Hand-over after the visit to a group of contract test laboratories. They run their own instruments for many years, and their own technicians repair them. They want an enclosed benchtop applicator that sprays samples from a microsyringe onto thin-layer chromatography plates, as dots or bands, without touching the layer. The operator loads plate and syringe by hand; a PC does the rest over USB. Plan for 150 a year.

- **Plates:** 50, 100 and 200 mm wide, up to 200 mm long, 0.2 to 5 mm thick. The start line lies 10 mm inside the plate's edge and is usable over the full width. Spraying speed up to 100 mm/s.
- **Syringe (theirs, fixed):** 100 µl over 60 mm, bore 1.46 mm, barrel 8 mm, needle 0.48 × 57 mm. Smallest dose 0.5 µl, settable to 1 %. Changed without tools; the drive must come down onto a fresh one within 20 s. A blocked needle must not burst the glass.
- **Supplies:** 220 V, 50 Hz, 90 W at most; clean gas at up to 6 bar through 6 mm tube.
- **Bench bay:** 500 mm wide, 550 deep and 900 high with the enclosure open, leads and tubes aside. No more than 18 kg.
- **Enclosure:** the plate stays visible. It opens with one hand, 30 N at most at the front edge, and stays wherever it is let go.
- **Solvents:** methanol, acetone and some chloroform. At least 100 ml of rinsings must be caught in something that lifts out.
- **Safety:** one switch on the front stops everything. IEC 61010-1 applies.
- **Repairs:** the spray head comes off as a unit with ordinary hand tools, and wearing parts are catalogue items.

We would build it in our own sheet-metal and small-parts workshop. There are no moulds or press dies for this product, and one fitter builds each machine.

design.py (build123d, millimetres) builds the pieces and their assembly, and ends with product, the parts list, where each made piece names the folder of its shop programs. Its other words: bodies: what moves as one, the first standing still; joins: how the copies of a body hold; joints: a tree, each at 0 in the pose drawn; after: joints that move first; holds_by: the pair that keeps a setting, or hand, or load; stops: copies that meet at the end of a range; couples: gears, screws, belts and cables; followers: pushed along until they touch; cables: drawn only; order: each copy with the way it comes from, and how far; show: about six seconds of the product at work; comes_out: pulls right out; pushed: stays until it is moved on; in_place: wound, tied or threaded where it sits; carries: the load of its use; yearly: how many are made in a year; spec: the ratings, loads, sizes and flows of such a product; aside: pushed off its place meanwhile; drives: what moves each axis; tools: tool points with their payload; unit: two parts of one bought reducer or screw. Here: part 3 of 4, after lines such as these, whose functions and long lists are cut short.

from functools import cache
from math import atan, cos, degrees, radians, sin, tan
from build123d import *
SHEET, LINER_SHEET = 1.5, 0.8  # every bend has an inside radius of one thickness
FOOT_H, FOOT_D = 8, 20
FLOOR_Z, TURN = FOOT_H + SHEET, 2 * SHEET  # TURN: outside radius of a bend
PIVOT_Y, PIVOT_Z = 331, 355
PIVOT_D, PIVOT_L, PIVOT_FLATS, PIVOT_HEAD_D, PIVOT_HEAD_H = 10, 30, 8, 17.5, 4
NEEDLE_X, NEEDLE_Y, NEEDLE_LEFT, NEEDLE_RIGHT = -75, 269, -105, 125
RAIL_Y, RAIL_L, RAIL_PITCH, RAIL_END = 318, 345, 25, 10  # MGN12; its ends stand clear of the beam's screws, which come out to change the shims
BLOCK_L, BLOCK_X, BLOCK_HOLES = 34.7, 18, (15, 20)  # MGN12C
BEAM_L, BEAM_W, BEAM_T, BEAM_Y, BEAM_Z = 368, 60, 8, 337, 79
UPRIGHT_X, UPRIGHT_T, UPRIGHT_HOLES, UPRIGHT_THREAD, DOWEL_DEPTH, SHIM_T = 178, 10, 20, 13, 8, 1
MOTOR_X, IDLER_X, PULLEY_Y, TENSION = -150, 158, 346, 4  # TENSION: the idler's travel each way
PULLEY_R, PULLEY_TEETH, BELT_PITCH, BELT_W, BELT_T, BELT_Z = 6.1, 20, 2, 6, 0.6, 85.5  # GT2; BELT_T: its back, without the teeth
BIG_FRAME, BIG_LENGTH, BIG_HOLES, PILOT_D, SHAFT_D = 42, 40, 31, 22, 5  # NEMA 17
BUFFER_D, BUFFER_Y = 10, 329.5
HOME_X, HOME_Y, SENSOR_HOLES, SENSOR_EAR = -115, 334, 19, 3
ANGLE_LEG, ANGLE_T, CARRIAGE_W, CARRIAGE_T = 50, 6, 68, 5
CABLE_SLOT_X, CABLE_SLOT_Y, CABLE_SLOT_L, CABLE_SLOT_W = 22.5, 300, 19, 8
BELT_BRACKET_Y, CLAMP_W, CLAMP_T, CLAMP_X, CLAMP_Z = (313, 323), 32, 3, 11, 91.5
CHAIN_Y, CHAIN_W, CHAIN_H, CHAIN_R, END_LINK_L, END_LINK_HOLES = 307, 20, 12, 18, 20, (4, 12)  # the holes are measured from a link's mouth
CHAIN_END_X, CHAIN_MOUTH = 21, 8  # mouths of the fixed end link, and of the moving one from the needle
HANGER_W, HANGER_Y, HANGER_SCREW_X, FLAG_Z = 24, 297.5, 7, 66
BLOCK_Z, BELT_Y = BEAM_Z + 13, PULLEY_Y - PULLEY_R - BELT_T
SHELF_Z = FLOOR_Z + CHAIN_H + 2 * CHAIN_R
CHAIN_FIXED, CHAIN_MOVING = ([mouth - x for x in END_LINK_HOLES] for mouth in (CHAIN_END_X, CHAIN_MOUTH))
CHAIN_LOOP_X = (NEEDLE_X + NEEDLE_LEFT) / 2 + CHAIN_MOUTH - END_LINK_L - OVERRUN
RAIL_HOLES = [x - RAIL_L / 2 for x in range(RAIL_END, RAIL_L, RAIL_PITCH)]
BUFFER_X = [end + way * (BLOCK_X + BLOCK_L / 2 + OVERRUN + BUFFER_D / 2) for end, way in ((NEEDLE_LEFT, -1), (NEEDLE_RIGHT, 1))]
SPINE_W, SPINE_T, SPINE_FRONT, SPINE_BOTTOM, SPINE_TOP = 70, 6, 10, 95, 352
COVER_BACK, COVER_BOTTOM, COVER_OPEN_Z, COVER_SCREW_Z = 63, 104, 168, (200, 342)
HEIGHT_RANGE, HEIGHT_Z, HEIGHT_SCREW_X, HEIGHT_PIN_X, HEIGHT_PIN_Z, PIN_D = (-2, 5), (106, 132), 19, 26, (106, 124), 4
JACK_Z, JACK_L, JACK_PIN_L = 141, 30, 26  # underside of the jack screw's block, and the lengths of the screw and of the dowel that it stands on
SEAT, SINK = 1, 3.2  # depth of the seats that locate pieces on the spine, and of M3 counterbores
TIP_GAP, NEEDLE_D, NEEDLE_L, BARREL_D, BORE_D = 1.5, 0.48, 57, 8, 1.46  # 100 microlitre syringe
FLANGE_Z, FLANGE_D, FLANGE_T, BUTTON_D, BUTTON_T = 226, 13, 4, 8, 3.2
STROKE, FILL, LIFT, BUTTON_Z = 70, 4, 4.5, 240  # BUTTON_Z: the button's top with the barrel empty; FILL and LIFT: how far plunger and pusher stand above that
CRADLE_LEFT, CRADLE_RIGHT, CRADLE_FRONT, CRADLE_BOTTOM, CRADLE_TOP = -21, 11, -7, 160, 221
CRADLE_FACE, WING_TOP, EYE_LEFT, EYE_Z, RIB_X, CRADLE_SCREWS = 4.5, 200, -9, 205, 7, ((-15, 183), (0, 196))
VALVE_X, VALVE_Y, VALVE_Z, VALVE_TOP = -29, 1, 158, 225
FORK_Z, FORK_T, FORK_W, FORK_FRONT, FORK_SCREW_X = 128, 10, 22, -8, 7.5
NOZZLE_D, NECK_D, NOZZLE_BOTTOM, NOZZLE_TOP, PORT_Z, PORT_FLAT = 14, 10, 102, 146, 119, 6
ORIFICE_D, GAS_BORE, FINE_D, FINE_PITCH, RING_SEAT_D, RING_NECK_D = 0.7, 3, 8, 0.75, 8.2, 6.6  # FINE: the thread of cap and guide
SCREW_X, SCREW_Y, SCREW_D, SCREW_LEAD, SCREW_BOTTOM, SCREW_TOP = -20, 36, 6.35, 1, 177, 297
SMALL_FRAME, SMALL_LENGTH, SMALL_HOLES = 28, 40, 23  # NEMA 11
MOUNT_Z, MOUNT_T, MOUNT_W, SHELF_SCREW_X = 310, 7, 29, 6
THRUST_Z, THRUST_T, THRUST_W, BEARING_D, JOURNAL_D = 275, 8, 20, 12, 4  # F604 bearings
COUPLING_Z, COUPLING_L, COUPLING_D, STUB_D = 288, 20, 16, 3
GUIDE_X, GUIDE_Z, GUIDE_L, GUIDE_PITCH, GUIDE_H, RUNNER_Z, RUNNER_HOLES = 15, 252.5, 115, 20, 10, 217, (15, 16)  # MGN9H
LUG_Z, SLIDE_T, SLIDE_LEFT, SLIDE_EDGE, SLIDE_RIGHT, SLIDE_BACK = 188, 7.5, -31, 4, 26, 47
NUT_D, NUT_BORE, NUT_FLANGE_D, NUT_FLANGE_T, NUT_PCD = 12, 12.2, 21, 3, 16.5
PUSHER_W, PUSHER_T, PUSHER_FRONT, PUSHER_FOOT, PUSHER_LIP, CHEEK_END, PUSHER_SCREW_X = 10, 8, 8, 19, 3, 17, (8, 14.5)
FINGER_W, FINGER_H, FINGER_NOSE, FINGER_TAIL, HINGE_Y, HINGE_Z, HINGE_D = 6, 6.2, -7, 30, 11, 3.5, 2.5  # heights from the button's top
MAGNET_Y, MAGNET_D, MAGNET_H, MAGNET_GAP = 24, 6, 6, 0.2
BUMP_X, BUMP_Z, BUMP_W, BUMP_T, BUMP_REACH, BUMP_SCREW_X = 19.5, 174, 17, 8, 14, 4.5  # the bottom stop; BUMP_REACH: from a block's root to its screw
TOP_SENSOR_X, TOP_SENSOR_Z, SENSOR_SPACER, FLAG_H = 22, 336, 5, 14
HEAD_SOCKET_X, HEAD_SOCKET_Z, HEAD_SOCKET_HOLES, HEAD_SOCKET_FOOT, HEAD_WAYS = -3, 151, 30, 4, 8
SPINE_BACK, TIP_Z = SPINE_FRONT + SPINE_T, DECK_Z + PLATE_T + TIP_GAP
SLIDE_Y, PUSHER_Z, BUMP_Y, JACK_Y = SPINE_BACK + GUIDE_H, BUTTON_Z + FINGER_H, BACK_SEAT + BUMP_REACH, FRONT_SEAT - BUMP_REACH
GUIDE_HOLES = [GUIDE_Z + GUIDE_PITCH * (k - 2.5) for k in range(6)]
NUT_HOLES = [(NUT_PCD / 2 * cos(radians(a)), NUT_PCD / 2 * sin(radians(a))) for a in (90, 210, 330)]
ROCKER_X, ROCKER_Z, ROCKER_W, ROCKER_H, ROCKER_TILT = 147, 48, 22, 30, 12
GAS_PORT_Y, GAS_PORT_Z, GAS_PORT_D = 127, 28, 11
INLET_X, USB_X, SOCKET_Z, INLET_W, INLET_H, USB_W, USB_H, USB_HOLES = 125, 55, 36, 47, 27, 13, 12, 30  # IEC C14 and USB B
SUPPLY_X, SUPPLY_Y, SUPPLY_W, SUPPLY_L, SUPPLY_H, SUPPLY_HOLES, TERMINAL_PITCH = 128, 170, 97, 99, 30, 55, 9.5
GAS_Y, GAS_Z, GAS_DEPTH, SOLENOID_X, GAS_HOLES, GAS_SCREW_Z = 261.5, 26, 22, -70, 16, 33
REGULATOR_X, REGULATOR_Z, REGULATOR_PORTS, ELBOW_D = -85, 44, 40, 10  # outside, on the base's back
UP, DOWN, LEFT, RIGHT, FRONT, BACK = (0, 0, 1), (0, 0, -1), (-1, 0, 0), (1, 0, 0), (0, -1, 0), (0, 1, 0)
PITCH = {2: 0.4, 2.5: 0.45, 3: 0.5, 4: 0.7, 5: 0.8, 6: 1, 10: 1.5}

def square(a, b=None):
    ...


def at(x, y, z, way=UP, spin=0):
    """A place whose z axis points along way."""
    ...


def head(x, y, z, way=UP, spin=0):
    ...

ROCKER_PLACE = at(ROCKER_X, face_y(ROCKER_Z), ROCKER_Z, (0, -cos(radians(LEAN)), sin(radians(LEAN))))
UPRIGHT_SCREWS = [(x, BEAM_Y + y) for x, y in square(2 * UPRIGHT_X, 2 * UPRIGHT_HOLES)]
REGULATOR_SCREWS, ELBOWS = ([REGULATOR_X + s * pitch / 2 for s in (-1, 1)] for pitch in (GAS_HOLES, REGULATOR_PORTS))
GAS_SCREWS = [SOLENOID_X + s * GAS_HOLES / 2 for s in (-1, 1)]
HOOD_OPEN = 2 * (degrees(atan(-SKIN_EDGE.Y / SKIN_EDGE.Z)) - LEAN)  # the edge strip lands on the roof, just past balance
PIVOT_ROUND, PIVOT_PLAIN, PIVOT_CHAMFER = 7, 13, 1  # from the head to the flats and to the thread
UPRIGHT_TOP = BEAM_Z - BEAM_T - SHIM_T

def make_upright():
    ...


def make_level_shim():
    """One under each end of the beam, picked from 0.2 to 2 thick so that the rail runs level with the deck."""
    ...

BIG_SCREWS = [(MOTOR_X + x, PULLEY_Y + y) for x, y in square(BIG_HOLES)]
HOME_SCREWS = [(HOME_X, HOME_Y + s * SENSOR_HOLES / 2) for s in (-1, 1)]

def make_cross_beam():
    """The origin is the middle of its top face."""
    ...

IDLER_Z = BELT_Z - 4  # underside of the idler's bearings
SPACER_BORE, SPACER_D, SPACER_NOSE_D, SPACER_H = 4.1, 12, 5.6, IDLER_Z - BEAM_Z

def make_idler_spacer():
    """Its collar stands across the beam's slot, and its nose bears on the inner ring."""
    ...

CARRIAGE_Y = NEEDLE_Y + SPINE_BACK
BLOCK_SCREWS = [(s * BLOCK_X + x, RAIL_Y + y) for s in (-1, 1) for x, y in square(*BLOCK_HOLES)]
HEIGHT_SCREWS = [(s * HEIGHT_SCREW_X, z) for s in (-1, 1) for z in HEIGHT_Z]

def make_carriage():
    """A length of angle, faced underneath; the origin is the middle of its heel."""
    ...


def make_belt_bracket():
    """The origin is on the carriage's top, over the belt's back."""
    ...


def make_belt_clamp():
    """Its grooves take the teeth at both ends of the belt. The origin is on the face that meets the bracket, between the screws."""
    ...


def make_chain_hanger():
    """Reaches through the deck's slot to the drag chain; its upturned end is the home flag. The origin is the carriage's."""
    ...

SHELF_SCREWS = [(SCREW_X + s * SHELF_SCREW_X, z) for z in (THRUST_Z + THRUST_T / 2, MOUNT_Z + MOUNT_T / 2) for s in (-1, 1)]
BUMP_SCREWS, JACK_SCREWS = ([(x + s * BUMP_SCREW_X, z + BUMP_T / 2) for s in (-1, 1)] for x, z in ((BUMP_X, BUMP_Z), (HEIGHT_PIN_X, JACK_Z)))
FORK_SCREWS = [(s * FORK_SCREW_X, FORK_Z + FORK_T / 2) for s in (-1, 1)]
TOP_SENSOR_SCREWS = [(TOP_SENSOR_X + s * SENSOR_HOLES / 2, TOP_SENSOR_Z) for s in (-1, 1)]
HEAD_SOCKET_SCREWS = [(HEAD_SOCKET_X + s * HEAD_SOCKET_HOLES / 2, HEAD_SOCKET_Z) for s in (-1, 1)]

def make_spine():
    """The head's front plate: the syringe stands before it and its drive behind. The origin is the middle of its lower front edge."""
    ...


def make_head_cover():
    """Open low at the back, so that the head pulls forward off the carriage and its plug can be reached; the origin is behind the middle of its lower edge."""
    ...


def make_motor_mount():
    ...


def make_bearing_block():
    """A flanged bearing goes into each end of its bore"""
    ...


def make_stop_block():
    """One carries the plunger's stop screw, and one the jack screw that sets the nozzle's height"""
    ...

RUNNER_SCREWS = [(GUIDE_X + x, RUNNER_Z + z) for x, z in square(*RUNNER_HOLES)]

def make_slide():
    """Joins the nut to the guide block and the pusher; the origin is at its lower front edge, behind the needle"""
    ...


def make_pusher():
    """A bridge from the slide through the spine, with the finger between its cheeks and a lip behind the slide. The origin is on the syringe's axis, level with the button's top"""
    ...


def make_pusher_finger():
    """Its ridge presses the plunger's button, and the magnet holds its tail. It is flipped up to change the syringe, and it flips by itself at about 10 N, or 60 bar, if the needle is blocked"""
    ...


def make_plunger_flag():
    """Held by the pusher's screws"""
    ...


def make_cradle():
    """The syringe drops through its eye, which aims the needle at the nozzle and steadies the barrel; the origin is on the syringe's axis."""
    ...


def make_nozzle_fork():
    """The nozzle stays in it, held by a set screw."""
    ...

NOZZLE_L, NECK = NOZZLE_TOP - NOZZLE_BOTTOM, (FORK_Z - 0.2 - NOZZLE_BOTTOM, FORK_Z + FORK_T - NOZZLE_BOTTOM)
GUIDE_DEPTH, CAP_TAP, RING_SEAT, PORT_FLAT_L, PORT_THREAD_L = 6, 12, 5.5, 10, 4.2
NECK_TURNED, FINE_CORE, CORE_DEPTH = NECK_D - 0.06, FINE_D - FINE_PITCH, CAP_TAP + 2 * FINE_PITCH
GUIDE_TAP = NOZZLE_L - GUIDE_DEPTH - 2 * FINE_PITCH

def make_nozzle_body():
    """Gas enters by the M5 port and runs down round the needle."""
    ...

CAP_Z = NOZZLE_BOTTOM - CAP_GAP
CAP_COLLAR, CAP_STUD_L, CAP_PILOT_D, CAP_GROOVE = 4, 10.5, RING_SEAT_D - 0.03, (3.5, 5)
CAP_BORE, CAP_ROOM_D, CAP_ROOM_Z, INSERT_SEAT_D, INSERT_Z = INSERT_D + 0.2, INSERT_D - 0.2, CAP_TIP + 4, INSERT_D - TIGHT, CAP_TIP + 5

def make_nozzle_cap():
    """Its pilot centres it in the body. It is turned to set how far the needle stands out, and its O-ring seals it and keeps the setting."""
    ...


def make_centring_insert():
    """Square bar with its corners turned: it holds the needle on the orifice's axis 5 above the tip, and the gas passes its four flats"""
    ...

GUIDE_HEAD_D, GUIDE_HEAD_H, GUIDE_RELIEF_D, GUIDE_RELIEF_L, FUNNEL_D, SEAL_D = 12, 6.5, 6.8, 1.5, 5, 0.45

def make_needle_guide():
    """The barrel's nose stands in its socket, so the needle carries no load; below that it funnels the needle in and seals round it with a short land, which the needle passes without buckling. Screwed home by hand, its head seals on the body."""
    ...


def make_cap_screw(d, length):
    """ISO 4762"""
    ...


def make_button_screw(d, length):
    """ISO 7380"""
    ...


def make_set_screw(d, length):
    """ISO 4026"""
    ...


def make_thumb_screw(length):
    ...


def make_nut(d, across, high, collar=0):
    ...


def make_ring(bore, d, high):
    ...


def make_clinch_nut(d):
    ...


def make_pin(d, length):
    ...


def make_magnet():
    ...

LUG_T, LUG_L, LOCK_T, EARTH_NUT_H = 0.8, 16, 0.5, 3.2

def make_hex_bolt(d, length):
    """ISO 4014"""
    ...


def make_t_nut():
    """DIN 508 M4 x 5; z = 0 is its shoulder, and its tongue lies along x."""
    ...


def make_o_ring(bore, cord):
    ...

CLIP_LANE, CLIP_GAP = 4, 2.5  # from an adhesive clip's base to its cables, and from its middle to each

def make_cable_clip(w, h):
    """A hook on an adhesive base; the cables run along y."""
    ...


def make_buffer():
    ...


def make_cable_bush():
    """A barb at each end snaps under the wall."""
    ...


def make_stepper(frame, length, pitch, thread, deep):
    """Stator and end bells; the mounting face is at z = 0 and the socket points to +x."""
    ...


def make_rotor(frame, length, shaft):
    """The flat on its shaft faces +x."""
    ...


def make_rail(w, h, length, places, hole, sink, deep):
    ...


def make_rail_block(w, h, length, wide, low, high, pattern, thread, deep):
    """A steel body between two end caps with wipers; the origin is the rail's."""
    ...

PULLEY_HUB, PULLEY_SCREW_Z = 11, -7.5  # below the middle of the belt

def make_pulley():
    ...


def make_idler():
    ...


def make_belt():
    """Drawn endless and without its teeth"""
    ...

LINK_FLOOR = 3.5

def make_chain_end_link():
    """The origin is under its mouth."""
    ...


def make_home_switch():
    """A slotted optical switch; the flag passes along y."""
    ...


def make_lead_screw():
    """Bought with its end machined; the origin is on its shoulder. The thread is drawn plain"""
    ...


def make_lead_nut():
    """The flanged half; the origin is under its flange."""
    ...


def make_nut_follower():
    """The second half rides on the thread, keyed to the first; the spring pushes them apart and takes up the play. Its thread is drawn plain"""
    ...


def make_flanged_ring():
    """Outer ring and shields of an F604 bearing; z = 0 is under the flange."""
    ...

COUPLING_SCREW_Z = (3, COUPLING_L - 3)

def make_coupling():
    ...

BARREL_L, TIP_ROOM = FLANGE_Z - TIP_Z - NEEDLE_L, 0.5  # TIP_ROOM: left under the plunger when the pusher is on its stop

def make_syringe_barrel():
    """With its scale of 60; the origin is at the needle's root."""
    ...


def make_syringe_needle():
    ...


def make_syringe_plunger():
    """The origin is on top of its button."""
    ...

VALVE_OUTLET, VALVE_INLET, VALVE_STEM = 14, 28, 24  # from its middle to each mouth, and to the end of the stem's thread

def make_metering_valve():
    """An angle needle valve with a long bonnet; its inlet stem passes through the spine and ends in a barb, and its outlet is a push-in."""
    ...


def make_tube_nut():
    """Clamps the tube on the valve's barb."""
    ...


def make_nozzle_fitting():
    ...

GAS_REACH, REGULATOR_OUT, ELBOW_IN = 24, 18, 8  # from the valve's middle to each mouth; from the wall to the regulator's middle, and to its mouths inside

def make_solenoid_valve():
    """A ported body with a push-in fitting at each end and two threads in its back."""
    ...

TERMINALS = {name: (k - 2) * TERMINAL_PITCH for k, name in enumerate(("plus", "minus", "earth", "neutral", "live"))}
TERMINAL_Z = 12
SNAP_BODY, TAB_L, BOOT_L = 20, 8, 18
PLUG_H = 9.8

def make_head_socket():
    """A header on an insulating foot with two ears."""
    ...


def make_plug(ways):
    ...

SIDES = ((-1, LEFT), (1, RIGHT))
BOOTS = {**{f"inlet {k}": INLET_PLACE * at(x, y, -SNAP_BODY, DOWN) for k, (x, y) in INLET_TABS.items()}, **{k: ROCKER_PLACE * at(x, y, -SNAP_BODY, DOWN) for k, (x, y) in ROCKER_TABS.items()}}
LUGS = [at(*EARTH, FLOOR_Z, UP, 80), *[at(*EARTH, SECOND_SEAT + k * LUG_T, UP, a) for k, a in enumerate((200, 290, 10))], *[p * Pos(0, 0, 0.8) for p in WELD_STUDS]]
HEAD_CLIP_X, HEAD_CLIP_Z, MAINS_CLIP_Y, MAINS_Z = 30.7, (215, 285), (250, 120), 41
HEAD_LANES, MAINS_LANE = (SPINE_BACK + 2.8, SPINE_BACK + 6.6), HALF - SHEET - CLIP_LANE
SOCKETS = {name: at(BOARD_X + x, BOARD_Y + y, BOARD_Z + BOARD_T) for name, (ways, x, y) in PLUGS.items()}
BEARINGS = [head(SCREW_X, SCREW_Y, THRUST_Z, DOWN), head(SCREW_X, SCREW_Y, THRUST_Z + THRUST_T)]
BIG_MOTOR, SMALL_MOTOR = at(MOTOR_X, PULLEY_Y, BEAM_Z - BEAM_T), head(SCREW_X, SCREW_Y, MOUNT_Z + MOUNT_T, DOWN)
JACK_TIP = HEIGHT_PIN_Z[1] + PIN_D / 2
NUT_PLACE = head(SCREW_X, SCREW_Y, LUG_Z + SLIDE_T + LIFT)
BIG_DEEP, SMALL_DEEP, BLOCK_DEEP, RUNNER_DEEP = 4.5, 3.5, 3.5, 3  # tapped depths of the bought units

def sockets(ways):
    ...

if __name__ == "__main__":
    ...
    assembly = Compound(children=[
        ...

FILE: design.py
        at(SOLENOID_X, GAS_Y, GAS_Z) * make_solenoid_valve(),  # Solenoid valve-1
        *[at(x, GAS_Y + GAS_DEPTH / 2 + SHEET, GAS_SCREW_Z, BACK) * make_button_screw(3, 6) for x in GAS_SCREWS],  # Gas unit screw
        *[at(s * UPRIGHT_X, BEAM_Y, FLOOR_Z) * make_upright() for s in (-1, 1)],  # Upright
        *[at(*p, FOOT_H, DOWN) * make_cap_screw(5, 12) for p in UPRIGHT_SCREWS],  # Upright screw
        *[at(s * UPRIGHT_X, BEAM_Y, UPRIGHT_TOP - 6) * make_pin(PIN_D, 12) for s in (-1, 1)],  # Beam dowel
        *[at(s * UPRIGHT_X, BEAM_Y, UPRIGHT_TOP) * make_level_shim() for s in (-1, 1)],  # Level shim
        at(0, BEAM_Y, BEAM_Z) * make_cross_beam(),  # Cross beam-1
        *[at(*p, BEAM_Z - 5.2) * make_cap_screw(5, 12) for p in UPRIGHT_SCREWS],  # Beam screw
        at(0, RAIL_Y, BEAM_Z) * make_rail(12, 8, RAIL_L, tuple(RAIL_HOLES), 3.5, 6, 4.5),  # Traverse rail-1
        *[at(x, RAIL_Y, BEAM_Z + 3.5) * make_cap_screw(3, 10) for x in RAIL_HOLES],  # Rail screw
        *[at(NEEDLE_X + s * BLOCK_X, RAIL_Y, BEAM_Z) * make_rail_block(12, 8, BLOCK_L, 27, 3, 13, BLOCK_HOLES, 3, BLOCK_DEEP) for s in (-1, 1)],  # Traverse block
        *[at(x, BUFFER_Y, BEAM_Z) * make_buffer() for x in BUFFER_X],  # Buffer
        BIG_MOTOR * Rot(0, 0, 270) * make_stepper(BIG_FRAME, BIG_LENGTH, BIG_HOLES, 3, BIG_DEEP),  # Traverse motor-1
        BIG_MOTOR * make_rotor(BIG_FRAME, BIG_LENGTH, 20),  # Traverse rotor-1
        *[at(*p, BEAM_Z - 3.5) * make_cap_screw(3, 8) for p in BIG_SCREWS],  # Traverse motor screw
        at(MOTOR_X, PULLEY_Y, BELT_Z) * make_pulley(),  # Pulley-1
        *[at(MOTOR_X + x, PULLEY_Y + y, BELT_Z + PULLEY_SCREW_Z, way) * make_set_screw(3, 5) for x, y, way in ((7, 0, RIGHT), (0, 7.5, BACK))],  # Pulley set screw, thread lock
        at(IDLER_X, PULLEY_Y, BEAM_Z - BEAM_T) * make_t_nut(),  # Idler T-nut-1
        at(IDLER_X, PULLEY_Y, BEAM_Z) * make_idler_spacer(),  # Idler spacer-1
        at(IDLER_X, PULLEY_Y, BELT_Z) * make_idler(),  # Idler-1
        *[at(IDLER_X, PULLEY_Y, z) * make_ring(5.7, 9, 4) for z in (IDLER_Z, BELT_Z)],  # Idler outer ring
        *[at(IDLER_X, PULLEY_Y, z) * make_ring(4, 5.6, 4) for z in (IDLER_Z, BELT_Z)],  # Idler inner ring
        at(IDLER_X, PULLEY_Y, IDLER_Z + 8) * make_ring(4.1, SPACER_NOSE_D, 0.5),  # Idler shim-1
        at(IDLER_X, PULLEY_Y, IDLER_Z + 8.5) * make_hex_bolt(4, 25),  # Idler bolt, thread lock-1
        at((MOTOR_X + IDLER_X) / 2, PULLEY_Y, BELT_Z) * make_belt(),  # Belt-1
        at(HOME_X, HOME_Y, BEAM_Z - BEAM_T, DOWN, 90) * make_home_switch(),  # Home switch-1
        *[at(*p, BEAM_Z - BEAM_T - SENSOR_EAR, DOWN) * make_cap_screw(3, 8) for p in HOME_SCREWS],  # Home switch screw
        at(NEEDLE_X, CARRIAGE_Y, BLOCK_Z) * make_carriage(),  # Carriage-1
        *[at(NEEDLE_X + x, y, BLOCK_Z + CARRIAGE_T) * make_cap_screw(3, 8) for x, y in BLOCK_SCREWS],  # Block screw
        at(NEEDLE_X + CABLE_SLOT_X, CABLE_SLOT_Y, BLOCK_Z + CARRIAGE_T) * make_cable_bush(),  # Cable bush-1
        head(HEIGHT_PIN_X, SPINE_BACK + ANGLE_T - 1, HEIGHT_PIN_Z[0], FRONT) * make_pin(PIN_D, 8),  # Height dowel-1
        head(HEIGHT_PIN_X, SPINE_BACK + ANGLE_T - 1, HEIGHT_PIN_Z[1], FRONT) * make_pin(PIN_D, JACK_PIN_L),  # Jack dowel-1
        at(NEEDLE_X, BELT_Y, BLOCK_Z + CARRIAGE_T) * make_belt_bracket(),  # Belt bracket-1
        *[at(NEEDLE_X, y, BLOCK_Z + CARRIAGE_T + SHEET) * make_button_screw(3, 6) for y in BELT_BRACKET_Y],  # Belt bracket screw
        *[at(NEEDLE_X + s * CLAMP_X, BELT_Y - SHEET, CLAMP_Z, FRONT) * make_clinch_nut(3) for s in (-1, 1)],  # Belt bracket nut
        at(NEEDLE_X, BELT_Y, CLAMP_Z, FRONT) * make_belt_clamp(),  # Belt clamp-1
        *[at(NEEDLE_X + s * CLAMP_X, BELT_Y + CLAMP_T, CLAMP_Z, BACK) * make_button_screw(3, 6) for s in (-1, 1)],  # Belt clamp screw
        at(NEEDLE_X, CARRIAGE_Y, BLOCK_Z) * make_chain_hanger(),  # Chain hanger-1
        *[at(NEEDLE_X + s * HANGER_SCREW_X, CARRIAGE_Y + ANGLE_T / 2, BLOCK_Z - SHEET, DOWN) * make_button_screw(3, 8) for s in (-1, 1)],  # Hanger screw
        *[p * make_chain_end_link() for p in (at(CHAIN_END_X, CHAIN_Y, FLOOR_Z), at(NEEDLE_X + CHAIN_MOUTH, CHAIN_Y, SHELF_Z, DOWN))],  # Chain end link
        *[at(x, CHAIN_Y, FOOT_H, DOWN) * make_button_screw(3, 5) for x in CHAIN_FIXED],  # Chain screw
        *[at(NEEDLE_X + x, CHAIN_Y, SHELF_Z + SHEET) * make_button_screw(3, 5) for x in CHAIN_MOVING],  # Chain screw
        head(0, SPINE_FRONT, SPINE_BOTTOM) * make_spine(),  # Spine-1
        *[head(x, SPINE_FRONT, z, FRONT) * make_ring(4.3, 9, 0.8) for x, z in HEIGHT_SCREWS],  # Height washer
        *[head(x, SPINE_FRONT - 0.8, z, FRONT) * make_cap_screw(4, 12) for x, z in HEIGHT_SCREWS],  # Height screw
        head(0, COVER_BACK, COVER_BOTTOM) * make_head_cover(),  # Head cover-1
        *[head(s * (SPINE_W / 2 + SHEET), SPINE_FRONT + SPINE_T / 2, z, way) * make_button_screw(3, 6) for s, way in SIDES for z in COVER_SCREW_Z],  # Cover screw
        *[head(HEAD_CLIP_X, SPINE_BACK, z, BACK) * make_cable_clip(8, 10) for z in HEAD_CLIP_Z],  # Head cable clip
        head(HEAD_SOCKET_X, SPINE_BACK, HEAD_SOCKET_Z, BACK) * make_head_socket(),  # Head socket-1
        *[head(x, SPINE_BACK + HEAD_SOCKET_FOOT, z, BACK) * make_button_screw(3, 8) for x, z in HEAD_SOCKET_SCREWS],  # Head socket screw
        head(HEAD_SOCKET_X, SPINE_BACK + HEAD_SOCKET_FOOT, HEAD_SOCKET_Z, BACK) * make_plug(HEAD_WAYS),  # Plug 8-way-1
        head(SCREW_X, SCREW_Y, MOUNT_Z) * make_motor_mount(),  # Motor mount-1
        head(SCREW_X, SCREW_Y, THRUST_Z) * make_bearing_block(),  # Bearing block-1
        head(BUMP_X, BUMP_Y, BUMP_Z) * make_stop_block(),  # Stop block-1
        *[head(x, SPINE_FRONT + SINK, z, FRONT) * make_cap_screw(3, 8) for x, z in SHELF_SCREWS + BUMP_SCREWS],  # Shelf screw, thread lock
        head(BUMP_X, BUMP_Y, LUG_Z - 20, DOWN) * make_cap_screw(3, 20),  # Stop screw-1
        head(BUMP_X, BUMP_Y, BUMP_Z, DOWN) * make_nut(3, 5.5, 2.4),  # Stop nut-1
        head(HEIGHT_PIN_X, JACK_Y, JACK_Z, UP, 180) * make_stop_block(),  # Stop block-2
        *[head(x, SPINE_BACK - SINK, z, BACK) * make_cap_screw(3, 8) for x, z in JACK_SCREWS],  # Shelf screw, thread lock
        head(HEIGHT_PIN_X, JACK_Y, JACK_TIP + JACK_L) * make_thumb_screw(JACK_L),  # Jack screw-1
        SMALL_MOTOR * Rot(0, 0, 270) * make_stepper(SMALL_FRAME, SMALL_LENGTH, SMALL_HOLES, 2.5, SMALL_DEEP),  # Plunger motor-1
        SMALL_MOTOR * Rot(0, 0, 270) * make_rotor(SMALL_FRAME, SMALL_LENGTH, 15),  # Plunger rotor-1
        *[head(SCREW_X + x, SCREW_Y + y, MOUNT_Z, DOWN) * make_cap_screw(2.5, 10) for x, y in square(SMALL_HOLES)],  # Plunger motor screw
        head(SCREW_X, SCREW_Y, COUPLING_Z, UP, 90) * make_coupling(),  # Coupling-1
        *[head(SCREW_X, SCREW_Y + r + 5, COUPLING_Z + z, BACK) * make_set_screw(3, 5) for r, z in zip((STUB_D / 2, 2), COUPLING_SCREW_Z)],  # Coupling set screw, thread lock
        head(SCREW_X, SCREW_Y, THRUST_Z - 1) * make_lead_screw(),  # Lead screw-1
        *[p * make_flanged_ring() for p in BEARINGS],  # Thrust outer ring
        *[p * Pos(0, 0, -3) * make_ring(JOURNAL_D, 6, 4) for p in BEARINGS],  # Thrust inner ring
        head(SCREW_X, SCREW_Y, THRUST_Z + 3) * make_ring(JOURNAL_D + 0.1, 6, THRUST_T - 6),  # Preload shim-1
        head(SCREW_X, SCREW_Y, THRUST_Z + THRUST_T + 1) * make_nut(4, 7, 2),  # Bearing locknut, thread lock-1
        NUT_PLACE * make_lead_nut(),  # Lead nut-1
        NUT_PLACE * make_nut_follower(),  # Nut follower-1
        NUT_PLACE * Pos(0, 0, -13) * make_ring(9.6, 11.6, 10),  # Nut spring-1
        *[NUT_PLACE * Pos(*p, NUT_FLANGE_T) * make_cap_screw(2, 8) for p in NUT_HOLES],  # Lead nut screw
        head(GUIDE_X, SPINE_BACK, GUIDE_Z, BACK, 90) * make_rail(9, 6.5, GUIDE_L, tuple(z - GUIDE_Z for z in GUIDE_HOLES), 3.5, 6, 3.5),  # Plunger rail-1
        *[head(GUIDE_X, SPINE_BACK + 3, z, BACK) * make_cap_screw(3, 8) for z in GUIDE_HOLES],  # Plunger rail screw
        head(GUIDE_X, SPINE_BACK, RUNNER_Z + LIFT, BACK, 90) * make_rail_block(9, 6.5, 39.9, 20, 2, GUIDE_H, RUNNER_HOLES[::-1], 3, RUNNER_DEEP),  # Plunger block-1
        head(0, SLIDE_Y, LUG_Z + LIFT) * make_slide(),  # Slide-1
        *[head(x, SLIDE_Y + SLIDE_T, z + LIFT, BACK) * make_cap_screw(3, 10) for x, z in RUNNER_SCREWS],  # Slide screw
        head(0, 0, BUTTON_Z + LIFT) * make_pusher(),  # Pusher-1
        head(0, 0, BUTTON_Z + LIFT) * make_pusher_finger(),  # Pusher finger-1
        head(-PUSHER_W / 2, HINGE_Y, BUTTON_Z + LIFT + HINGE_Z, RIGHT) * make_pin(HINGE_D, PUSHER_W),  # Finger pin-1

        head(0, MAGNET_Y, PUSHER_Z + LIFT + MAGNET_GAP) * make_magnet(),  # Finger magnet-1
        head(0, SLIDE_Y + SLIDE_T / 2, PUSHER_Z + PUSHER_T + LIFT) * make_plunger_flag(),  # Plunger flag-1
        *[head(x, SLIDE_Y + SLIDE_T / 2, PUSHER_Z + PUSHER_T + SHEET + LIFT) * make_cap_screw(3, 16) for x in PUSHER_SCREW_X],  # Pusher screw
        *[head(x, SPINE_BACK, z, BACK) * make_ring(3.2, 6, SENSOR_SPACER) for x, z in TOP_SENSOR_SCREWS],  # Switch spacer
        head(TOP_SENSOR_X, SPINE_BACK + SENSOR_SPACER, TOP_SENSOR_Z, BACK) * make_home_switch(),  # Home switch-2
        *[head(x, SPINE_BACK + SENSOR_SPACER + SENSOR_EAR, z, BACK) * make_cap_screw(3, 12) for x, z in TOP_SENSOR_SCREWS],  # Top switch screw
        head(0, 0, CRADLE_BOTTOM) * make_cradle(),  # Cradle-1
        *[head(x, CRADLE_FACE + SINK, z, FRONT) * make_cap_screw(3, 8) for x, z in CRADLE_SCREWS],  # Cradle screw
        head(0, 0, FORK_Z) * make_nozzle_fork(),  # Nozzle fork-1
        *[head(x, SPINE_BACK - SINK, z, BACK) * make_cap_screw(3, 8) for x, z in FORK_SCREWS],  # Fork screw
        head(NECK_TURNED / 2 + 6, 0, FORK_Z + FORK_T / 2, RIGHT) * make_set_screw(3, 6),  # Nozzle set screw, thread lock-1
        head(0, 0, NOZZLE_BOTTOM) * make_nozzle_body(),  # Nozzle body-1
        head(0, 0, CAP_Z) * make_nozzle_cap(),  # Nozzle cap-1
        head(0, 0, CAP_Z + INSERT_Z) * make_centring_insert(),  # Centring insert-1
        head(0, 0, CAP_Z + sum(CAP_GROOVE) / 2) * make_o_ring(6.5, 1),  # Nozzle O-ring-1
        head(0, 0, NOZZLE_TOP) * make_needle_guide(),  # Needle guide-1
        head(-PORT_FLAT, 0, PORT_Z, LEFT) * make_nozzle_fitting(),  # Nozzle fitting-1
        head(VALVE_X, VALVE_Y, VALVE_Z) * make_metering_valve(),  # Metering valve-1
        head(VALVE_X, SPINE_BACK, VALVE_Z, BACK, 90) * make_nut(6, 10, 3.2),  # Valve nut-1
        head(VALVE_X, VALVE_Y + VALVE_STEM - 5, VALVE_Z, BACK, 90) * make_tube_nut(),  # Tube nut-1
        head(0, 0, TIP_Z + NEEDLE_L) * make_syringe_barrel(),  # Syringe barrel-1
        head(0, 0, TIP_Z + NEEDLE_L) * make_syringe_needle(),  # Syringe needle-1
        head(0, 0, FLANGE_Z) * make_ring(BORE_D, FLANGE_D, FLANGE_T),  # Syringe flange-1
        head(0, 0, BUTTON_Z + FILL) * make_syringe_plunger(),  # Syringe plunger-1
    ])


# ---- Product

BEIGE, WALL_BLUE, DECK_BLUE, HOOD_BLUE = "#ddd5c2 paint", "#3a7cc4 paint", "#58a0e0 paint", "clear #1458d0"
BLACK, BRIGHT, STEEL = "#141418 anodised", "aluminium", "stainless steel"
SHEET_STEEL, LINER_STEEL, STAINLESS, MAGNETIC_STEEL = "steel DC01", "stainless steel 304", "stainless steel 303", "stainless steel 430"
ALLOY, SHEET_ALLOY, ANGLE_ALLOY, ACETAL = "aluminium 6061-T6", "aluminium 5052-H32", "aluminium 6063-T6", "acetal (POM)"
BIG_STEPPER = "stepper motor NEMA 17, 42 x 40, 1.8 degree, 1.5 A, 0.4 N m"
SMALL_STEPPER = "stepper motor NEMA 11, 28 x 40, 1.8 degree, 0.67 A, 0.09 N m"
BIG_GUIDE, SMALL_GUIDE = "profile rail MGN12 x 345 with two MGN12C blocks", "profile rail MGN9 x 115 with an MGN9H block"
SCREW_SET = "lead screw 6.35 x 1, stainless, with sprung acetal nut"
SYRINGE = "microsyringe 100 microlitre, PTFE tip, 0.48 x 57 square-cut needle"
ROCKER, THRUST = "rocker switch KCD4, two-pole, 250 V 16 A, snap-in", "ball bearing F604ZZ, flanged, 4 x 12 x 4"


def made(material, finish, **more):
    return {"material": material, "finish": finish, **more}


def unit(name, finish, material, grams, *threads, **more):
    return {"bought": name, "finish": finish, "material": material, "grams": grams, **({"threads": list(threads)} if threads else {}), **more}


def thread(d, start, way, length, male=False, pitch=None):
    return {"male": male, "d": d, "pitch": pitch or PITCH[d], "from": list(start), "to": list(Vector(start) + Vector(way) * length)}


def each(name, numbers):
    return [f"{name}-{k}" for k in (range(1, numbers + 1) if isinstance(numbers, int) else numbers)]


def put(copies, way=UP, travel=400):
    return {"put": [copies] if isinstance(copies, str) else copies, "from": list(way), "travel": travel}


def steer(copies, *path):
    return {"put": [copies] if isinstance(copies, str) else copies, "path": [list(p) for p in path]}


def group(name, first, *steps):
    return {"group": name, "steps": [{"put": [first] if isinstance(first, str) else first}, *steps]}


def lead(d, finish, *points):
    return {"d": d, "finish": finish, "through": [[body, list(p), list(way)] for body, p, way in points]}


def fixed(x, y, z, way):
    return "frame", (x, y, z), way


def riding(x, y, z, way, body="head"):
    return body, (NEEDLE_X + x, NEEDLE_Y + y, z), way


def end(place, offset, way):
    """Where a lead leaves a terminal, and its direction there."""
    return "frame", (place * Pos(*offset)).position, (place * Pos(*offset) * Pos(*way)).position - (place * Pos(*offset)).position


def plug(name, way=UP, x=0):
    return end(SOCKETS[name], (x, -0.5, PLUG_H), way)


def head_plug(x):
    return riding(HEAD_SOCKET_X + x, SPINE_BACK + HEAD_SOCKET_FOOT + PLUG_H, HEAD_SOCKET_Z + 0.5, FRONT)


def head_socket(x):
    return riding(HEAD_SOCKET_X + x, SPINE_BACK + 2.5, HEAD_SOCKET_Z + 4, (0.7, 0, 0.7))


def boot(name, way=UP):
    """From the tab out through its terminal's sleeve, or the other way."""
    return [end(BOOTS[name], (0, 0, z), way) for z in (TAB_L, BOOT_L)][::way[2]]


def lug(k, way=RIGHT):
    return end(LUGS[k], (LUG_L, 0, 2.1), way)


def terminal(name, way=BACK):
    return fixed(SUPPLY_X + TERMINALS[name], SUPPLY_Y - SUPPLY_L / 2 + 2, FLOOR_Z + TERMINAL_Z, way)


def chain_run(y, inset=0):
    """From the fixed end link, round the loop and into the moving one; y is the lane."""
    low, high = FLOOR_Z + CHAIN_H / 2, SHELF_Z - CHAIN_H / 2
    return [fixed(CHAIN_END_X - inset, CHAIN_Y + y, low, LEFT), fixed(CHAIN_LOOP_X, CHAIN_Y + y, low, LEFT), fixed(CHAIN_LOOP_X - CHAIN_R, CHAIN_Y + y, (low + high) / 2, UP),
            riding(CHAIN_LOOP_X - NEEDLE_X, CHAIN_Y + y - NEEDLE_Y, high, RIGHT, "carriage"), riding(CHAIN_MOUTH - inset, CHAIN_Y + y - NEEDLE_Y, high, RIGHT, "carriage")]


def through_chain(y, x):
    """Along the chain and up through the carriage, at x in its slot."""
    return [*chain_run(y), riding(x, CABLE_SLOT_Y + 1 - NEEDLE_Y, 74, UP, "carriage"), riding(x, CABLE_SLOT_Y - NEEDLE_Y, 104, UP, "carriage")]


made_pieces = {
    "Base": made(SHEET_STEEL, BEIGE), "Left base side": made(SHEET_STEEL, BEIGE), "Right base side": made(SHEET_STEEL, BEIGE),
    "Deck": made(SHEET_STEEL, DECK_BLUE), "Tray": made(SHEET_STEEL, DECK_BLUE), "Waste liner": made(LINER_STEEL, DECK_BLUE),
    "Left wall": made(SHEET_STEEL, WALL_BLUE), "Right wall": made(SHEET_STEEL, WALL_BLUE), "Inner wall": made(SHEET_STEEL, WALL_BLUE),
    "Top cover": made(SHEET_STEEL, "#f0ecdc paint"), "Rear panel": made(SHEET_STEEL, BEIGE), "Gas bracket": made(SHEET_STEEL, "zinc steel"),
    "Plate stop": made(STAINLESS, STEEL, threads=[thread(3, (0, 0, -1), DOWN, 5, True)]),
    "Purge cup": made(STAINLESS, DECK_BLUE),
    "Pivot pin": made(STAINLESS, STEEL, threads=[thread(PIVOT_D, (0, 0, -PIVOT_PLAIN), DOWN, PIVOT_L - PIVOT_PLAIN, True)]),
    "Hood skin": made("acrylic", HOOD_BLUE), "Hood cheek": made("acrylic", HOOD_BLUE),
    "Pivot cap": made(ACETAL, "white plastic"),
    "Upright": made(ALLOY, BRIGHT), "Level shim": made(LINER_STEEL, STEEL), "Cross beam": made(ALLOY, BLACK), "Idler spacer": made(STAINLESS, STEEL),
    "Carriage": made(ANGLE_ALLOY, BLACK), "Belt bracket": made(SHEET_STEEL, "zinc steel"), "Belt clamp": made(ALLOY, BRIGHT), "Chain hanger": made(SHEET_STEEL, "zinc steel"),
    "Spine": made(ALLOY, BLACK), "Head cover": made(SHEET_ALLOY, BLACK), "Motor mount": made(ALLOY, BRIGHT), "Bearing block": made(ALLOY, BRIGHT), "Stop block": made(ALLOY, BLACK, threads=[thread(3, (0, 0, 0), UP, BUMP_T)]),
    "Slide": made(ALLOY, BRIGHT), "Pusher": made(ALLOY, BLACK), "Pusher finger": made(MAGNETIC_STEEL, "blackened steel"), "Plunger flag": made(SHEET_STEEL, "zinc steel"),
    "Cradle": made(ACETAL, "black plastic"), "Nozzle fork": made(ALLOY, BLACK),
    "Nozzle body": made(STAINLESS, "blackened steel", threads=[thread(FINE_D, (0, 0, low), UP, high - low, pitch=FINE_PITCH) for low, high in ((RING_SEAT, CAP_TAP), (GUIDE_TAP, NOZZLE_L))]),
    "Nozzle cap": made(STAINLESS, STEEL, threads=[thread(FINE_D, (0, 0, CAP_GROOVE[1]), UP, CAP_STUD_L - CAP_GROOVE[1], True, FINE_PITCH)]), "Centring insert": made(STAINLESS, STEEL),
    "Needle guide": made("PTFE", "black plastic", threads=[thread(FINE_D, (0, 0, -GUIDE_RELIEF_L), DOWN, GUIDE_DEPTH - GUIDE_RELIEF_L, True, FINE_PITCH)]),
    "Controller board": made("FR4", "green plastic"),
}

standard_parts = {
    "CLINCH M3": ("Gas bracket nut", "Belt bracket nut", "Inner wall nut", "Panel nut"), "CLINCH M4": ("Foot nut", "Rim nut"), "STANDOFF M3x8": ("Standoff",), "STUD M4x15": ("Earth stud",),
    "ISO7380 M3x5": ("Chain screw", "Supply screw"), "ISO7380 M3x8": ("Hanger screw", "Head socket screw"), "ISO7380 M4x8": ("Foot screw", "Deck screw", "Wall screw"),
    "ISO7380 M3x6": ("Inner wall screw", "Panel screw", "USB screw", "Board screw", "Gas bracket screw", "Gas unit screw", "Belt bracket screw", "Belt clamp screw", "Cover screw"),
    "ISO4762 M2x8": ("Lead nut screw",), "ISO4762 M2.5x10": ("Plunger motor screw",), "ISO4026 M3x6": ("Nozzle set screw, thread lock",),
    "ISO4762 M3x8": ("Traverse motor screw", "Home switch screw", "Block screw", "Shelf screw, thread lock", "Fork screw", "Plunger rail screw", "Cradle screw"),
    "ISO4762 M3x10": ("Rail screw", "Slide screw"), "ISO4762 M3x12": ("Top switch screw",), "ISO4762 M3x16": ("Pusher screw",),
    "ISO4762 M3x20": ("Stop screw",), "ISO4762 M4x12": ("Height screw",), "ISO4762 M5x12": ("Upright screw", "Beam screw"), "ISO4026 M3x5": ("Pulley set screw, thread lock", "Coupling set screw, thread lock"),
    "ISO4032 M3": ("Plate stop nut", "Stop nut"), "ISO4032 M4": ("Earth nut",), "ISO4035 M4": ("Bearing locknut, thread lock",), "ISO4035 M6x0.75": ("Valve nut",), "ISO7040 M10": ("Pivot nut",),
    "ISO7089 M3": ("Supply washer",), "ISO7089 M4": ("Height washer",), "ISO2338 4x12": ("Beam dowel",), "ISO2338 4x8": ("Height dowel",), "ISO2338 4x26": ("Jack dowel",), "ISO2338 2.5x10": ("Finger pin",),
    "BEARING 684": ("Idler outer ring", "Idler inner ring"), "ORING 6.5x1": ("Nozzle O-ring",), "MAGNET 6x6": ("Finger magnet",), "FOOT 10x1.5": ("Hood pad",),
}
finishes = {**dict.fromkeys(("Cover screw", "Shelf screw, thread lock", "Height screw", "Height washer", "Plunger rail screw", "Jack dowel"), "blackened steel"), "Cradle screw": STEEL, "Hood pad": "clear"}

bought_units = {
    "Foot": unit("screw-on rubber foot 20 x 8, with a steel washer moulded in", "black rubber", "rubber", 3),
    "Chromatography plate": unit("silica-coated glass plate 200 x 100", "#e8f2fc plastic", "glass", 95, prop=True),
    "Disc spring": unit("disc spring 20 x 10.2 x 0.9, 1.45 free, 815 N as fitted", "blackened steel", "spring steel", 1.6),
    "Friction washer": unit("acetal washer M10, 10.5 x 20 x 2", "white plastic", ACETAL, 0.6),
    "Edge strip": unit("clear polyurethane strip 4 x 2, 70 Shore A", "clear", "TPU", 4),
    "Idler bolt, thread lock": unit("hexagon bolt ISO 4014 M4 x 25", STEEL, "stainless steel 304", 3, thread(4, (0, 0, -11), DOWN, 14, True)),
    "Idler T-nut": unit("T-slot nut DIN 508 M4 x 5", "blackened steel", "steel C45", 2, thread(4, (0, 0, -3), UP, 6.5)),
    "Idler shim": unit("precision shim ring 4 x 5.6 x 0.5", STEEL, "stainless steel 304", 0.05),
    "Earth washer": unit("serrated lock washer DIN 6798 A 4.3", "zinc steel", "spring steel", 0.1),
    "Cable clip": unit("adhesive cable clip 12 x 12", "white plastic", "PA6", 0.4),
    "Head cable clip": unit("adhesive cable clip 8 x 12", "white plastic", "PA6", 0.3),
    "Switch spacer": unit("plain spacer 3.2 x 6 x 5", BRIGHT, ALLOY, 0.3),
    "Cable bush": unit("oval snap bush 19 x 8 for a 5 mm wall", "black plastic", "PA6", 0.4),
    "Jack screw": unit("knurled thumb screw M3 x 30", "blackened steel", "stainless steel 304", 3, thread(3, (0, 0, 0), DOWN, JACK_L, True)),
    "Mains switch": unit(ROCKER, "black plastic", "PA6", 12), "Switch rocker": unit(ROCKER, "#a01828 plastic", "PC", 3),
    "Mains inlet": unit("mains inlet IEC 60320 C14 with T2A fuse, 250 V, snap-in", "black plastic", "PA6", 22),
    "Push-on terminal": unit("insulated push-on terminal 6.3 mm", "#2050b0 plastic", "PA6", 1),
    "USB socket": unit("USB B panel socket with lead", "black plastic", "PVC", 12, *[thread(3, (s * USB_HOLES / 2, 0, 0), DOWN, 7) for s in (-1, 1)]),
    "Power supply": unit("enclosed power supply 230 V to 24 V 3.2 A 75 W, with terminal cover", BRIGHT, "aluminium 5052-H32", 250, *[thread(3, (0, s * SUPPLY_HOLES / 2, 0), UP, 4) for s in (-1, 1)]),
    "Bonding stud": unit("weld stud ISO 13918 PT M4 x 8", "copper", "mild steel S235", 1, thread(4, (0, 0, 0.8), UP, 7.2, True)),
    "Earth lug": unit("crimp ring terminal M4", "zinc steel", "copper", 1),
    **{f"Header {n}-way": unit(f"pin header JST B{n}B-XH-A, 3 A", "white plastic", "PA6", 0.4) for n in (2, 3, 4, 5)},
    **{f"Plug {n}-way": unit(f"keyed plug JST XHP-{n}, 3 A", "white plastic", "PA6", 0.4) for n in (2, 3, 4, 5, HEAD_WAYS)},
    "Head socket": unit("chassis socket for a JST XHP-8 plug, 3 A, with leads", "white plastic", "PA6", 2),
    "Gas inlet": unit("push-in bulkhead union for 6 mm tube, M11 x 0.75, 10 bar", "#6a625c plastic", "brass C360", 12, thread(GAS_PORT_D, (0, 0, 0), DOWN, 12, True, 0.75)),
    "Gas inlet nut": unit("bulkhead nut M11 x 0.75", "chrome", "brass C360", 2, thread(GAS_PORT_D, (0, 0, 0), UP, 3, pitch=0.75)),
    "Filter regulator": unit("miniature gas regulator with filter bowl and gauge, 0.5 to 7 bar", "#c8ccd0 plastic", "zinc", 110, *[thread(3, (x - REGULATOR_X, -REGULATOR_OUT, 0), BACK, 6) for x in REGULATOR_SCREWS]),
    "Solenoid valve": unit("solenoid valve 2/2, normally closed, 24 V 2.5 W, 8 bar", "#30343c plastic", "brass C360", 85, *[thread(3, (s * GAS_HOLES / 2, GAS_DEPTH / 2, GAS_SCREW_Z - GAS_Z), FRONT, 6) for s in (-1, 1)]),
    "Metering valve": unit("angle metering valve for gas, 0.2 to 2 l/min, panel mount", "#d8dce0 paint", "brass C360", 45, thread(6, (0, SPINE_FRONT - VALVE_Y, 0), BACK, VALVE_STEM + VALVE_Y - SPINE_FRONT, True, 0.75)),
    "Tube nut": unit("cap nut M6 x 0.75 for 4 mm tube", "chrome", "brass C360", 2, thread(6, (0, 0, 0), UP, 6.5, pitch=0.75)),
    "Nozzle fitting": unit("push-in fitting M5 for 4 mm tube, with gasket", "blackened steel", "brass C360", 3, thread(5, (0, 0, 0), DOWN, 3, True)),
    "Traverse rail": unit(BIG_GUIDE, STEEL, "stainless steel 420", 225),
    "Traverse block": unit(BIG_GUIDE, STEEL, "stainless steel 420", 34, *[thread(3, (*p, 13), DOWN, BLOCK_DEEP) for p in square(*BLOCK_HOLES)]),
    "Plunger rail": unit(SMALL_GUIDE, STEEL, "stainless steel 420", 44),
    "Plunger block": unit(SMALL_GUIDE, STEEL, "stainless steel 420", 26, *[thread(3, (*p, GUIDE_H), DOWN, RUNNER_DEEP) for p in square(*RUNNER_HOLES[::-1])]),
    "Buffer": unit("rubber buffer 10 x 10 with M3 stud", "black rubber", "rubber", 2, thread(3, (0, 0, 0), DOWN, 6, True)),
    "Traverse motor": unit(BIG_STEPPER, "#2c2c30 paint", "electrical steel M400-50A", 220, *[thread(3, (*p, 0), DOWN, BIG_DEEP) for p in square(BIG_HOLES)]),
    "Traverse rotor": unit(BIG_STEPPER, STEEL, "electrical steel M400-50A", 65),
    "Plunger motor": unit(SMALL_STEPPER, "#2c2c30 paint", "electrical steel M400-50A", 110, *[thread(2.5, (*p, 0), DOWN, SMALL_DEEP) for p in square(SMALL_HOLES)]),
    "Plunger rotor": unit(SMALL_STEPPER, STEEL, "electrical steel M400-50A", 30),
    "Pulley": unit("timing pulley GT2, 20 teeth, bore 5", BRIGHT, ALLOY, 5, *[thread(3, Vector(way) * 2.5 + (0, 0, PULLEY_SCREW_Z), way, 5.5) for way in (RIGHT, BACK)]),
    "Idler": unit("flanged idler pulley for GT2 belt, 12.2 x 7", BRIGHT, ALLOY, 2),
    "Belt": unit("toothed belt GT2, 2 mm pitch, 6 wide, glass cords", "black rubber", "rubber CR", 6),
    "Chain end link": unit("end link of a drag chain 7 x 15, R18, with M3 inserts", "black plastic", "PA6", 3, *[thread(3, (-x, 0, 0), UP, LINK_FLOOR) for x in END_LINK_HOLES]),
    "Home switch": unit("slotted optical home switch, 5 V, with lead", "black plastic", "PC", 2),
    "Lead screw": unit(SCREW_SET, STEEL, STAINLESS, 22, thread(4, (0, 0, THRUST_T + 1.5), UP, 4, True)),
    "Lead nut": unit(SCREW_SET, "black plastic", ACETAL, 2), "Nut follower": unit(SCREW_SET, "black plastic", ACETAL, 1), "Nut spring": unit(SCREW_SET, STEEL, "stainless steel 304", 1),
    "Thrust outer ring": unit(THRUST, STEEL, "bearing steel 100Cr6", 1.8), "Thrust inner ring": unit(THRUST, STEEL, "bearing steel 100Cr6", 0.5),
    "Preload shim": unit("precision shim ring 4 x 6 x 2, selected for preload", STEEL, "stainless steel 304", 0.2),
    "Coupling": unit("beam coupling 16 x 20, bores 3 and 5", BRIGHT, ALLOY, 8, *[thread(3, (r, 0, z), RIGHT, COUPLING_D / 2 - r) for r, z in zip((STUB_D / 2, SHAFT_D / 2), COUPLING_SCREW_Z)]),
    "Syringe barrel": unit(SYRINGE, "#dce8f4 plastic", "glass", 9), "Syringe needle": unit(SYRINGE, STEEL, "stainless steel 304", 0.1),
    "Syringe flange": unit(SYRINGE, STEEL, "stainless steel 304", 4), "Syringe plunger": unit(SYRINGE, STEEL, "stainless steel 304", 2),
}

RIM_NUTS = {"Left base side-1": each("Rim nut", (1, 2, 5, 6, 7)), "Right base side-1": each("Rim nut", (3, 4, 8, 9, 10))}
WIRE, EARTH_WIRE, GAS_TUBE = "#707478 plastic", "#88b020 plastic", "#181c24 plastic"

product = {
    "name": "Automatic TLC sample applicator",
    "yearly": 150,
    "pieces": {
        **{name: {"folder": name.lower().replace(" ", "_"), **words} for name, words in made_pieces.items()},
        **{name: {"bought": size, **({"finish": finishes[name]} if name in finishes else {})} for size, names in standard_parts.items() for name in names},
        **bought_units,
    },
    "bodies": {
        "frame": ["Base-1"],
        "carriage": ["Carriage-1", "Cable bush-1", *each("Traverse block", 2), *each("Block screw", 8), "Height dowel-1", "Jack dowel-1", "Belt bracket-1", *each("Belt bracket screw", 2), *each("Belt bracket nut", 2),
                     "Belt clamp-1", *each("Belt clamp screw", 2), "Chain hanger-1", *each("Hanger screw", 2), "Chain end link-2", *each("Chain screw", (3, 4)), *each("Height screw", 4), *each("Height washer", 4)],
        "head": ["Spine-1", "Head cover-1", *each("Cover screw", 4), "Motor mount-1", "Bearing block-1", *each("Stop block", 2), *each("Shelf screw, thread lock", 8), "Stop screw-1", "Stop nut-1", "Plunger motor-1",
                 *each("Plunger motor screw", 4), *each("Thrust outer ring", 2), "Plunger rail-1", *each("Plunger rail screw", 6), "Home switch-2", *each("Switch spacer", 2), *each("Top switch screw", 2),
                 "Cradle-1", *each("Cradle screw", 2), "Nozzle fork-1", *each("Fork screw", 2), "Nozzle set screw, thread lock-1", "Nozzle body-1", "Nozzle cap-1", "Centring insert-1", "Nozzle O-ring-1",
                 "Needle guide-1", "Nozzle fitting-1", "Metering valve-1", "Valve nut-1", "Tube nut-1", *each("Head cable clip", 2), "Head socket-1", *each("Head socket screw", 2), "Plug 8-way-1"],
        "jack": ["Jack screw-1"],
        "syringe": ["Syringe barrel-1", "Syringe needle-1", "Syringe flange-1"],
        "piston": ["Syringe plunger-1"],
        "pusher": ["Slide-1", "Plunger block-1", *each("Slide screw", 4), "Lead nut-1", "Nut follower-1", "Nut spring-1", *each("Lead nut screw", 3), "Pusher-1", "Plunger flag-1", *each("Pusher screw", 2),
                   "Finger pin-1", "Finger magnet-1"],
        "finger": ["Pusher finger-1"],
        "screw": ["Lead screw-1", "Plunger rotor-1", "Coupling-1", *each("Coupling set screw, thread lock", 2), *each("Thrust inner ring", 2), "Preload shim-1", "Bearing locknut, thread lock-1"],
        "pulley": ["Traverse rotor-1", "Pulley-1", *each("Pulley set screw, thread lock", 2)],
        "idler": ["Idler-1", *each("Idler outer ring", 2)],
        "hood": ["Hood skin-1", "Edge strip-1", *each("Hood cheek", 2)],
        "rocker": ["Switch rocker-1"],
    },
    "joins": [
        *[[c, "Base-1", "press"] for c in each("Foot nut", 4) + each("Standoff", 6) + ["Earth stud-1"]],
        *[[side, "Base-1", "weld"] for side in RIM_NUTS],  # TIG seams, ground flush
        *[[c, side, "press"] for side, nuts in RIM_NUTS.items() for c in nuts],
        *[[c, "Gas bracket-1", "press"] for c in each("Gas bracket nut", 2)], *[[c, "Belt bracket-1", "press"] for c in each("Belt bracket nut", 2)],
        *[[c, "Inner wall-1", "press"] for c in each("Inner wall nut", 4)],
        *[[c, wall, "press"] for wall, numbers in (("Left wall-1", (1, 2, 3)), ("Right wall-1", (4, 5, 6)), ("Top cover-1", (7, 8, 9, 10))) for c in each("Panel nut", numbers)],
        ["Tray-1", "Deck-1", "weld"],  # TIG seam under the deck
        ["Bonding stud-1", "Deck-1", "weld"], ["Bonding stud-2", "Right wall-1", "weld"],  # stud welds
        ["Waste liner-1", "Tray-1", "rests"], ["Purge cup-1", "Deck-1", "rests"], ["Chromatography plate-1", "Deck-1", "rests"],
        *[[c, "Hood skin-1", "glue"] for c in each("Hood cheek", 2)],  # acrylic cement
        *[[f"Pivot cap-{k}", f"Pivot pin-{k}", "press"] for k in (1, 2)],
        ["Edge strip-1", "Hood skin-1", "glue"], *[["Base-1", c, "glue"] for c in each("Hood pad", 2)],
        *[[c, "Right base side-1", "glue"] for c in each("Cable clip", 2)], *[[c, "Spine-1", "glue"] for c in each("Head cable clip", 2)],
        ["Mains switch-1", "Base-1", "snap"], ["Mains inlet-1", "Base-1", "snap"],
        # Terminals and plugs are pushed on, and their contact springs hold them
        *[[c, "Mains inlet-1", "press"] for c in each("Push-on terminal", 3)], *[[c, "Mains switch-1", "press"] for c in each("Push-on terminal", (4, 5, 6, 7))],
        *[[f"Plug {n}-way-{k + 1}", f"Header {n}-way-{k + 1}", "press"] for n in (2, 3, 4, 5) for k in range(len(sockets(n)))], ["Plug 8-way-1", "Head socket-1", "press"],
        *[[c, "Controller board-1", "solder"] for n in (2, 3, 4, 5) for c in each(f"Header {n}-way", len(sockets(n)))],
        *[[f"Beam dowel-{k}", f"Upright-{k}", "press"] for k in (1, 2)], *[[c, "Carriage-1", "press"] for c in ("Height dowel-1", "Jack dowel-1")],
        ["Finger pin-1", "Pusher-1", "press"], ["Finger magnet-1", "Pusher-1", "glue"], ["Centring insert-1", "Nozzle cap-1", "press"],
        *[[c, "Idler-1", "press"] for c in each("Idler outer ring", 2)], *[[c, "Bearing block-1", "press"] for c in each("Thrust outer ring", 2)],
        ["Cable bush-1", "Carriage-1", "snap"],
    ],
    "joints": [
        {"name": "traverse", "type": "slide", "on": "frame", "moves": "carriage", "at": [NEEDLE_X, RAIL_Y, BEAM_Z + 6], "axis": RIGHT, "range": [NEEDLE_LEFT - NEEDLE_X, NEEDLE_RIGHT - NEEDLE_X]},
        # The jack screw carries the head while its four clamp screws are slack. Below the top of the plate, the gap is set over the purge cup.
        {"name": "nozzle height", "type": "slide", "on": "carriage", "moves": "head", "at": [NEEDLE_X + HEIGHT_PIN_X, CARRIAGE_Y, HEIGHT_PIN_Z[0]], "axis": UP, "range": HEIGHT_RANGE,
         "holds_by": ["Height washer-1", "Spine-1"]},
        {"name": "jack", "type": "screw", "on": "head", "moves": "jack", "at": [NEEDLE_X + HEIGHT_PIN_X, NEEDLE_Y + JACK_Y, JACK_Z], "axis": DOWN, "pitch": PITCH[3],
         "range": [360 * limit / PITCH[3] for limit in (JACK_TIP - JACK_Z - BUMP_T, HEIGHT_RANGE[1])], "comes_out": True, "after": {"traverse": NEEDLE_LEFT - NEEDLE_X}},
        {"name": "plunger", "type": "slide", "on": "head", "moves": "pusher", "at": [NEEDLE_X + GUIDE_X, CARRIAGE_Y + 3, RUNNER_Z + LIFT], "axis": UP, "range": [-LIFT, STROKE - LIFT]},
        # The syringe is filled by hand and dropped in from above, with the pusher at home and its finger up. The pusher then runs down to the fill that was entered, and primes over the purge cup.
        {"name": "finger", "type": "hinge", "on": "pusher", "moves": "finger", "at": [NEEDLE_X, NEEDLE_Y + HINGE_Y, BUTTON_Z + LIFT + HINGE_Z], "axis": LEFT, "range": [0, 90], "holds_by": ["Pusher finger-1", "Finger magnet-1"]},
        {"name": "syringe", "type": "slide", "on": "head", "moves": "syringe", "at": [NEEDLE_X, NEEDLE_Y, EYE_Z], "axis": UP, "range": [0, CRADLE_TOP + 5 - TIP_Z], "comes_out": True, "holds_by": "hand",
         "after": {"hood": 125, "finger": 90}},
        {"name": "piston", "type": "slide", "on": "syringe", "moves": "piston", "at": [NEEDLE_X, NEEDLE_Y, FLANGE_Z], "axis": UP, "range": [-FILL - TIP_ROOM, BARREL_L + FLANGE_T - FILL], "comes_out": True},
        {"name": "lead screw", "type": "hinge", "on": "head", "moves": "screw", "at": [NEEDLE_X + SCREW_X, NEEDLE_Y + SCREW_Y, THRUST_Z], "axis": UP},
        {"name": "pulley", "type": "hinge", "on": "frame", "moves": "pulley", "at": [MOTOR_X, PULLEY_Y, BELT_Z], "axis": UP},
        {"name": "idler", "type": "hinge", "on": "frame", "moves": "idler", "at": [IDLER_X, PULLEY_Y, BELT_Z], "axis": UP},
        # Each pivot nut is set one turn past snug, whatever the sheet's thickness. The friction, 2 x 815 N x 0.2 x 14.6 mm = 4.8 N m, holds the hood's 3.7 N m at any angle.
        {"name": "hood", "type": "hinge", "on": "frame", "moves": "hood", "at": [0, PIVOT_Y, PIVOT_Z], "axis": LEFT, "range": [0, HOOD_OPEN], "holds_by": ["Friction washer-1", "Hood cheek-1"]},
        {"name": "mains switch", "type": "hinge", "on": "frame", "moves": "rocker", "at": ROCKER_PLACE.position, "axis": RIGHT, "range": [0, 2 * ROCKER_TILT], "holds_by": ["Switch rocker-1", "Mains switch-1"]},
    ],
    "stops": [
        {"joint": "hood", "at": 0, "between": ["Hood skin-1", "Hood pad-1"]}, {"joint": "hood", "at": HOOD_OPEN, "between": ["Edge strip-1", "Top cover-1"]},
        *[{"joint": "nozzle height", "at": limit, "between": ["Spine-1", "Height dowel-1"]} for limit in HEIGHT_RANGE],
        {"joint": "plunger", "at": -LIFT, "between": ["Slide-1", "Stop screw-1"]},
        {"joint": "syringe", "at": 0, "between": ["Syringe barrel-1", "Needle guide-1"]},
        *[{"joint": "finger", "at": limit, "between": ["Pusher finger-1", "Pusher-1"]} for limit in (0, 90)],
    ],
    "followers": [
        {"joint": "nozzle height", "between": ["Jack screw-1", "Jack dowel-1"], "toward": -1},
        {"joint": "piston", "between": ["Syringe plunger-1", "Pusher finger-1"], "pushed": True},
    ],
    "couples": [
        {"follows": "pulley", "drive": "traverse", "ratio": 360 / (PULLEY_TEETH * BELT_PITCH), "between": ["Belt clamp-1", "Pulley-1"], "belt": "Belt-1"},  # the clamp holds both ends of the belt
        {"follows": "idler", "drive": "pulley", "between": ["Idler-1", "Pulley-1"], "belt": "Belt-1"},
        {"follows": "lead screw", "drive": "plunger", "ratio": -360 / SCREW_LEAD, "between": ["Lead screw-1", "Lead nut-1"], "unit": True},
    ],
    "drives": [
        {"joint": "traverse", "by": ["Traverse motor-1", "Traverse rotor-1"], "rated": 40, "peak": 60, "speed": 100, "brake": False},
        {"joint": "plunger", "by": ["Plunger motor-1", "Plunger rotor-1"], "rated": 20, "peak": 80, "speed": 5, "brake": False},
    ],
    "tools": [{"on": "Syringe needle-1", "at": [NEEDLE_X, NEEDLE_Y, TIP_Z], "payload_kg": 0.05}],
    # Mains, 220 V 0.4 A: fused inlet, both poles of the rocker, power supply. The rocker is the stop: it cuts both drives, and the valve shuts.
    # Earth: inlet to the stud, and from there to the power supply, the deck and the right wall. The lands under lugs and case screws are masked bare, which bonds the other panels.
    # 24 V, 3.2 A from the power supply to the board, fused there at 2 A: both stepper drivers and the valve's transistor.
    # 5 V, 0.5 A from the board's regulator: microcontroller, USB bridge and both home switches.
    # Traverse motor, 1.5 A a phase, and its home switch: leads across the floor. Solenoid valve, 0.1 A: a two-core lead.
    # Plunger motor, 0.48 A a phase at most, and its home switch: leads through the drag chain, beside the gas tube, to the eight-way socket on the head. The motor's is a high-flex 4 x 0.14 mm2.
    # Each motor has a TMC2226 driver at 16 microsteps, whose current is set down to the rated force over a serial line; each home switch has a filtered input.
    "cables": [
        *[lead(2.4, colour, *boot(f"inlet {pole}"), fixed(160, y, z, RIGHT), fixed(MAINS_LANE, 262, z, FRONT), fixed(MAINS_LANE, 108, z, FRONT), *boot(f"{pole} in", DOWN))
          for pole, colour, y, z in (("live", "#6a3a1c plastic", 300, MAINS_Z + CLIP_GAP), ("neutral", "#2050b0 plastic", 294, MAINS_Z - CLIP_GAP))],
        lead(2.4, "#6a3a1c plastic", *boot("live out"), terminal("live")),
        lead(2.4, "#2050b0 plastic", *boot("neutral out"), terminal("neutral")),
        lead(2.4, EARTH_WIRE, *boot("inlet earth"), lug(0, LEFT)),
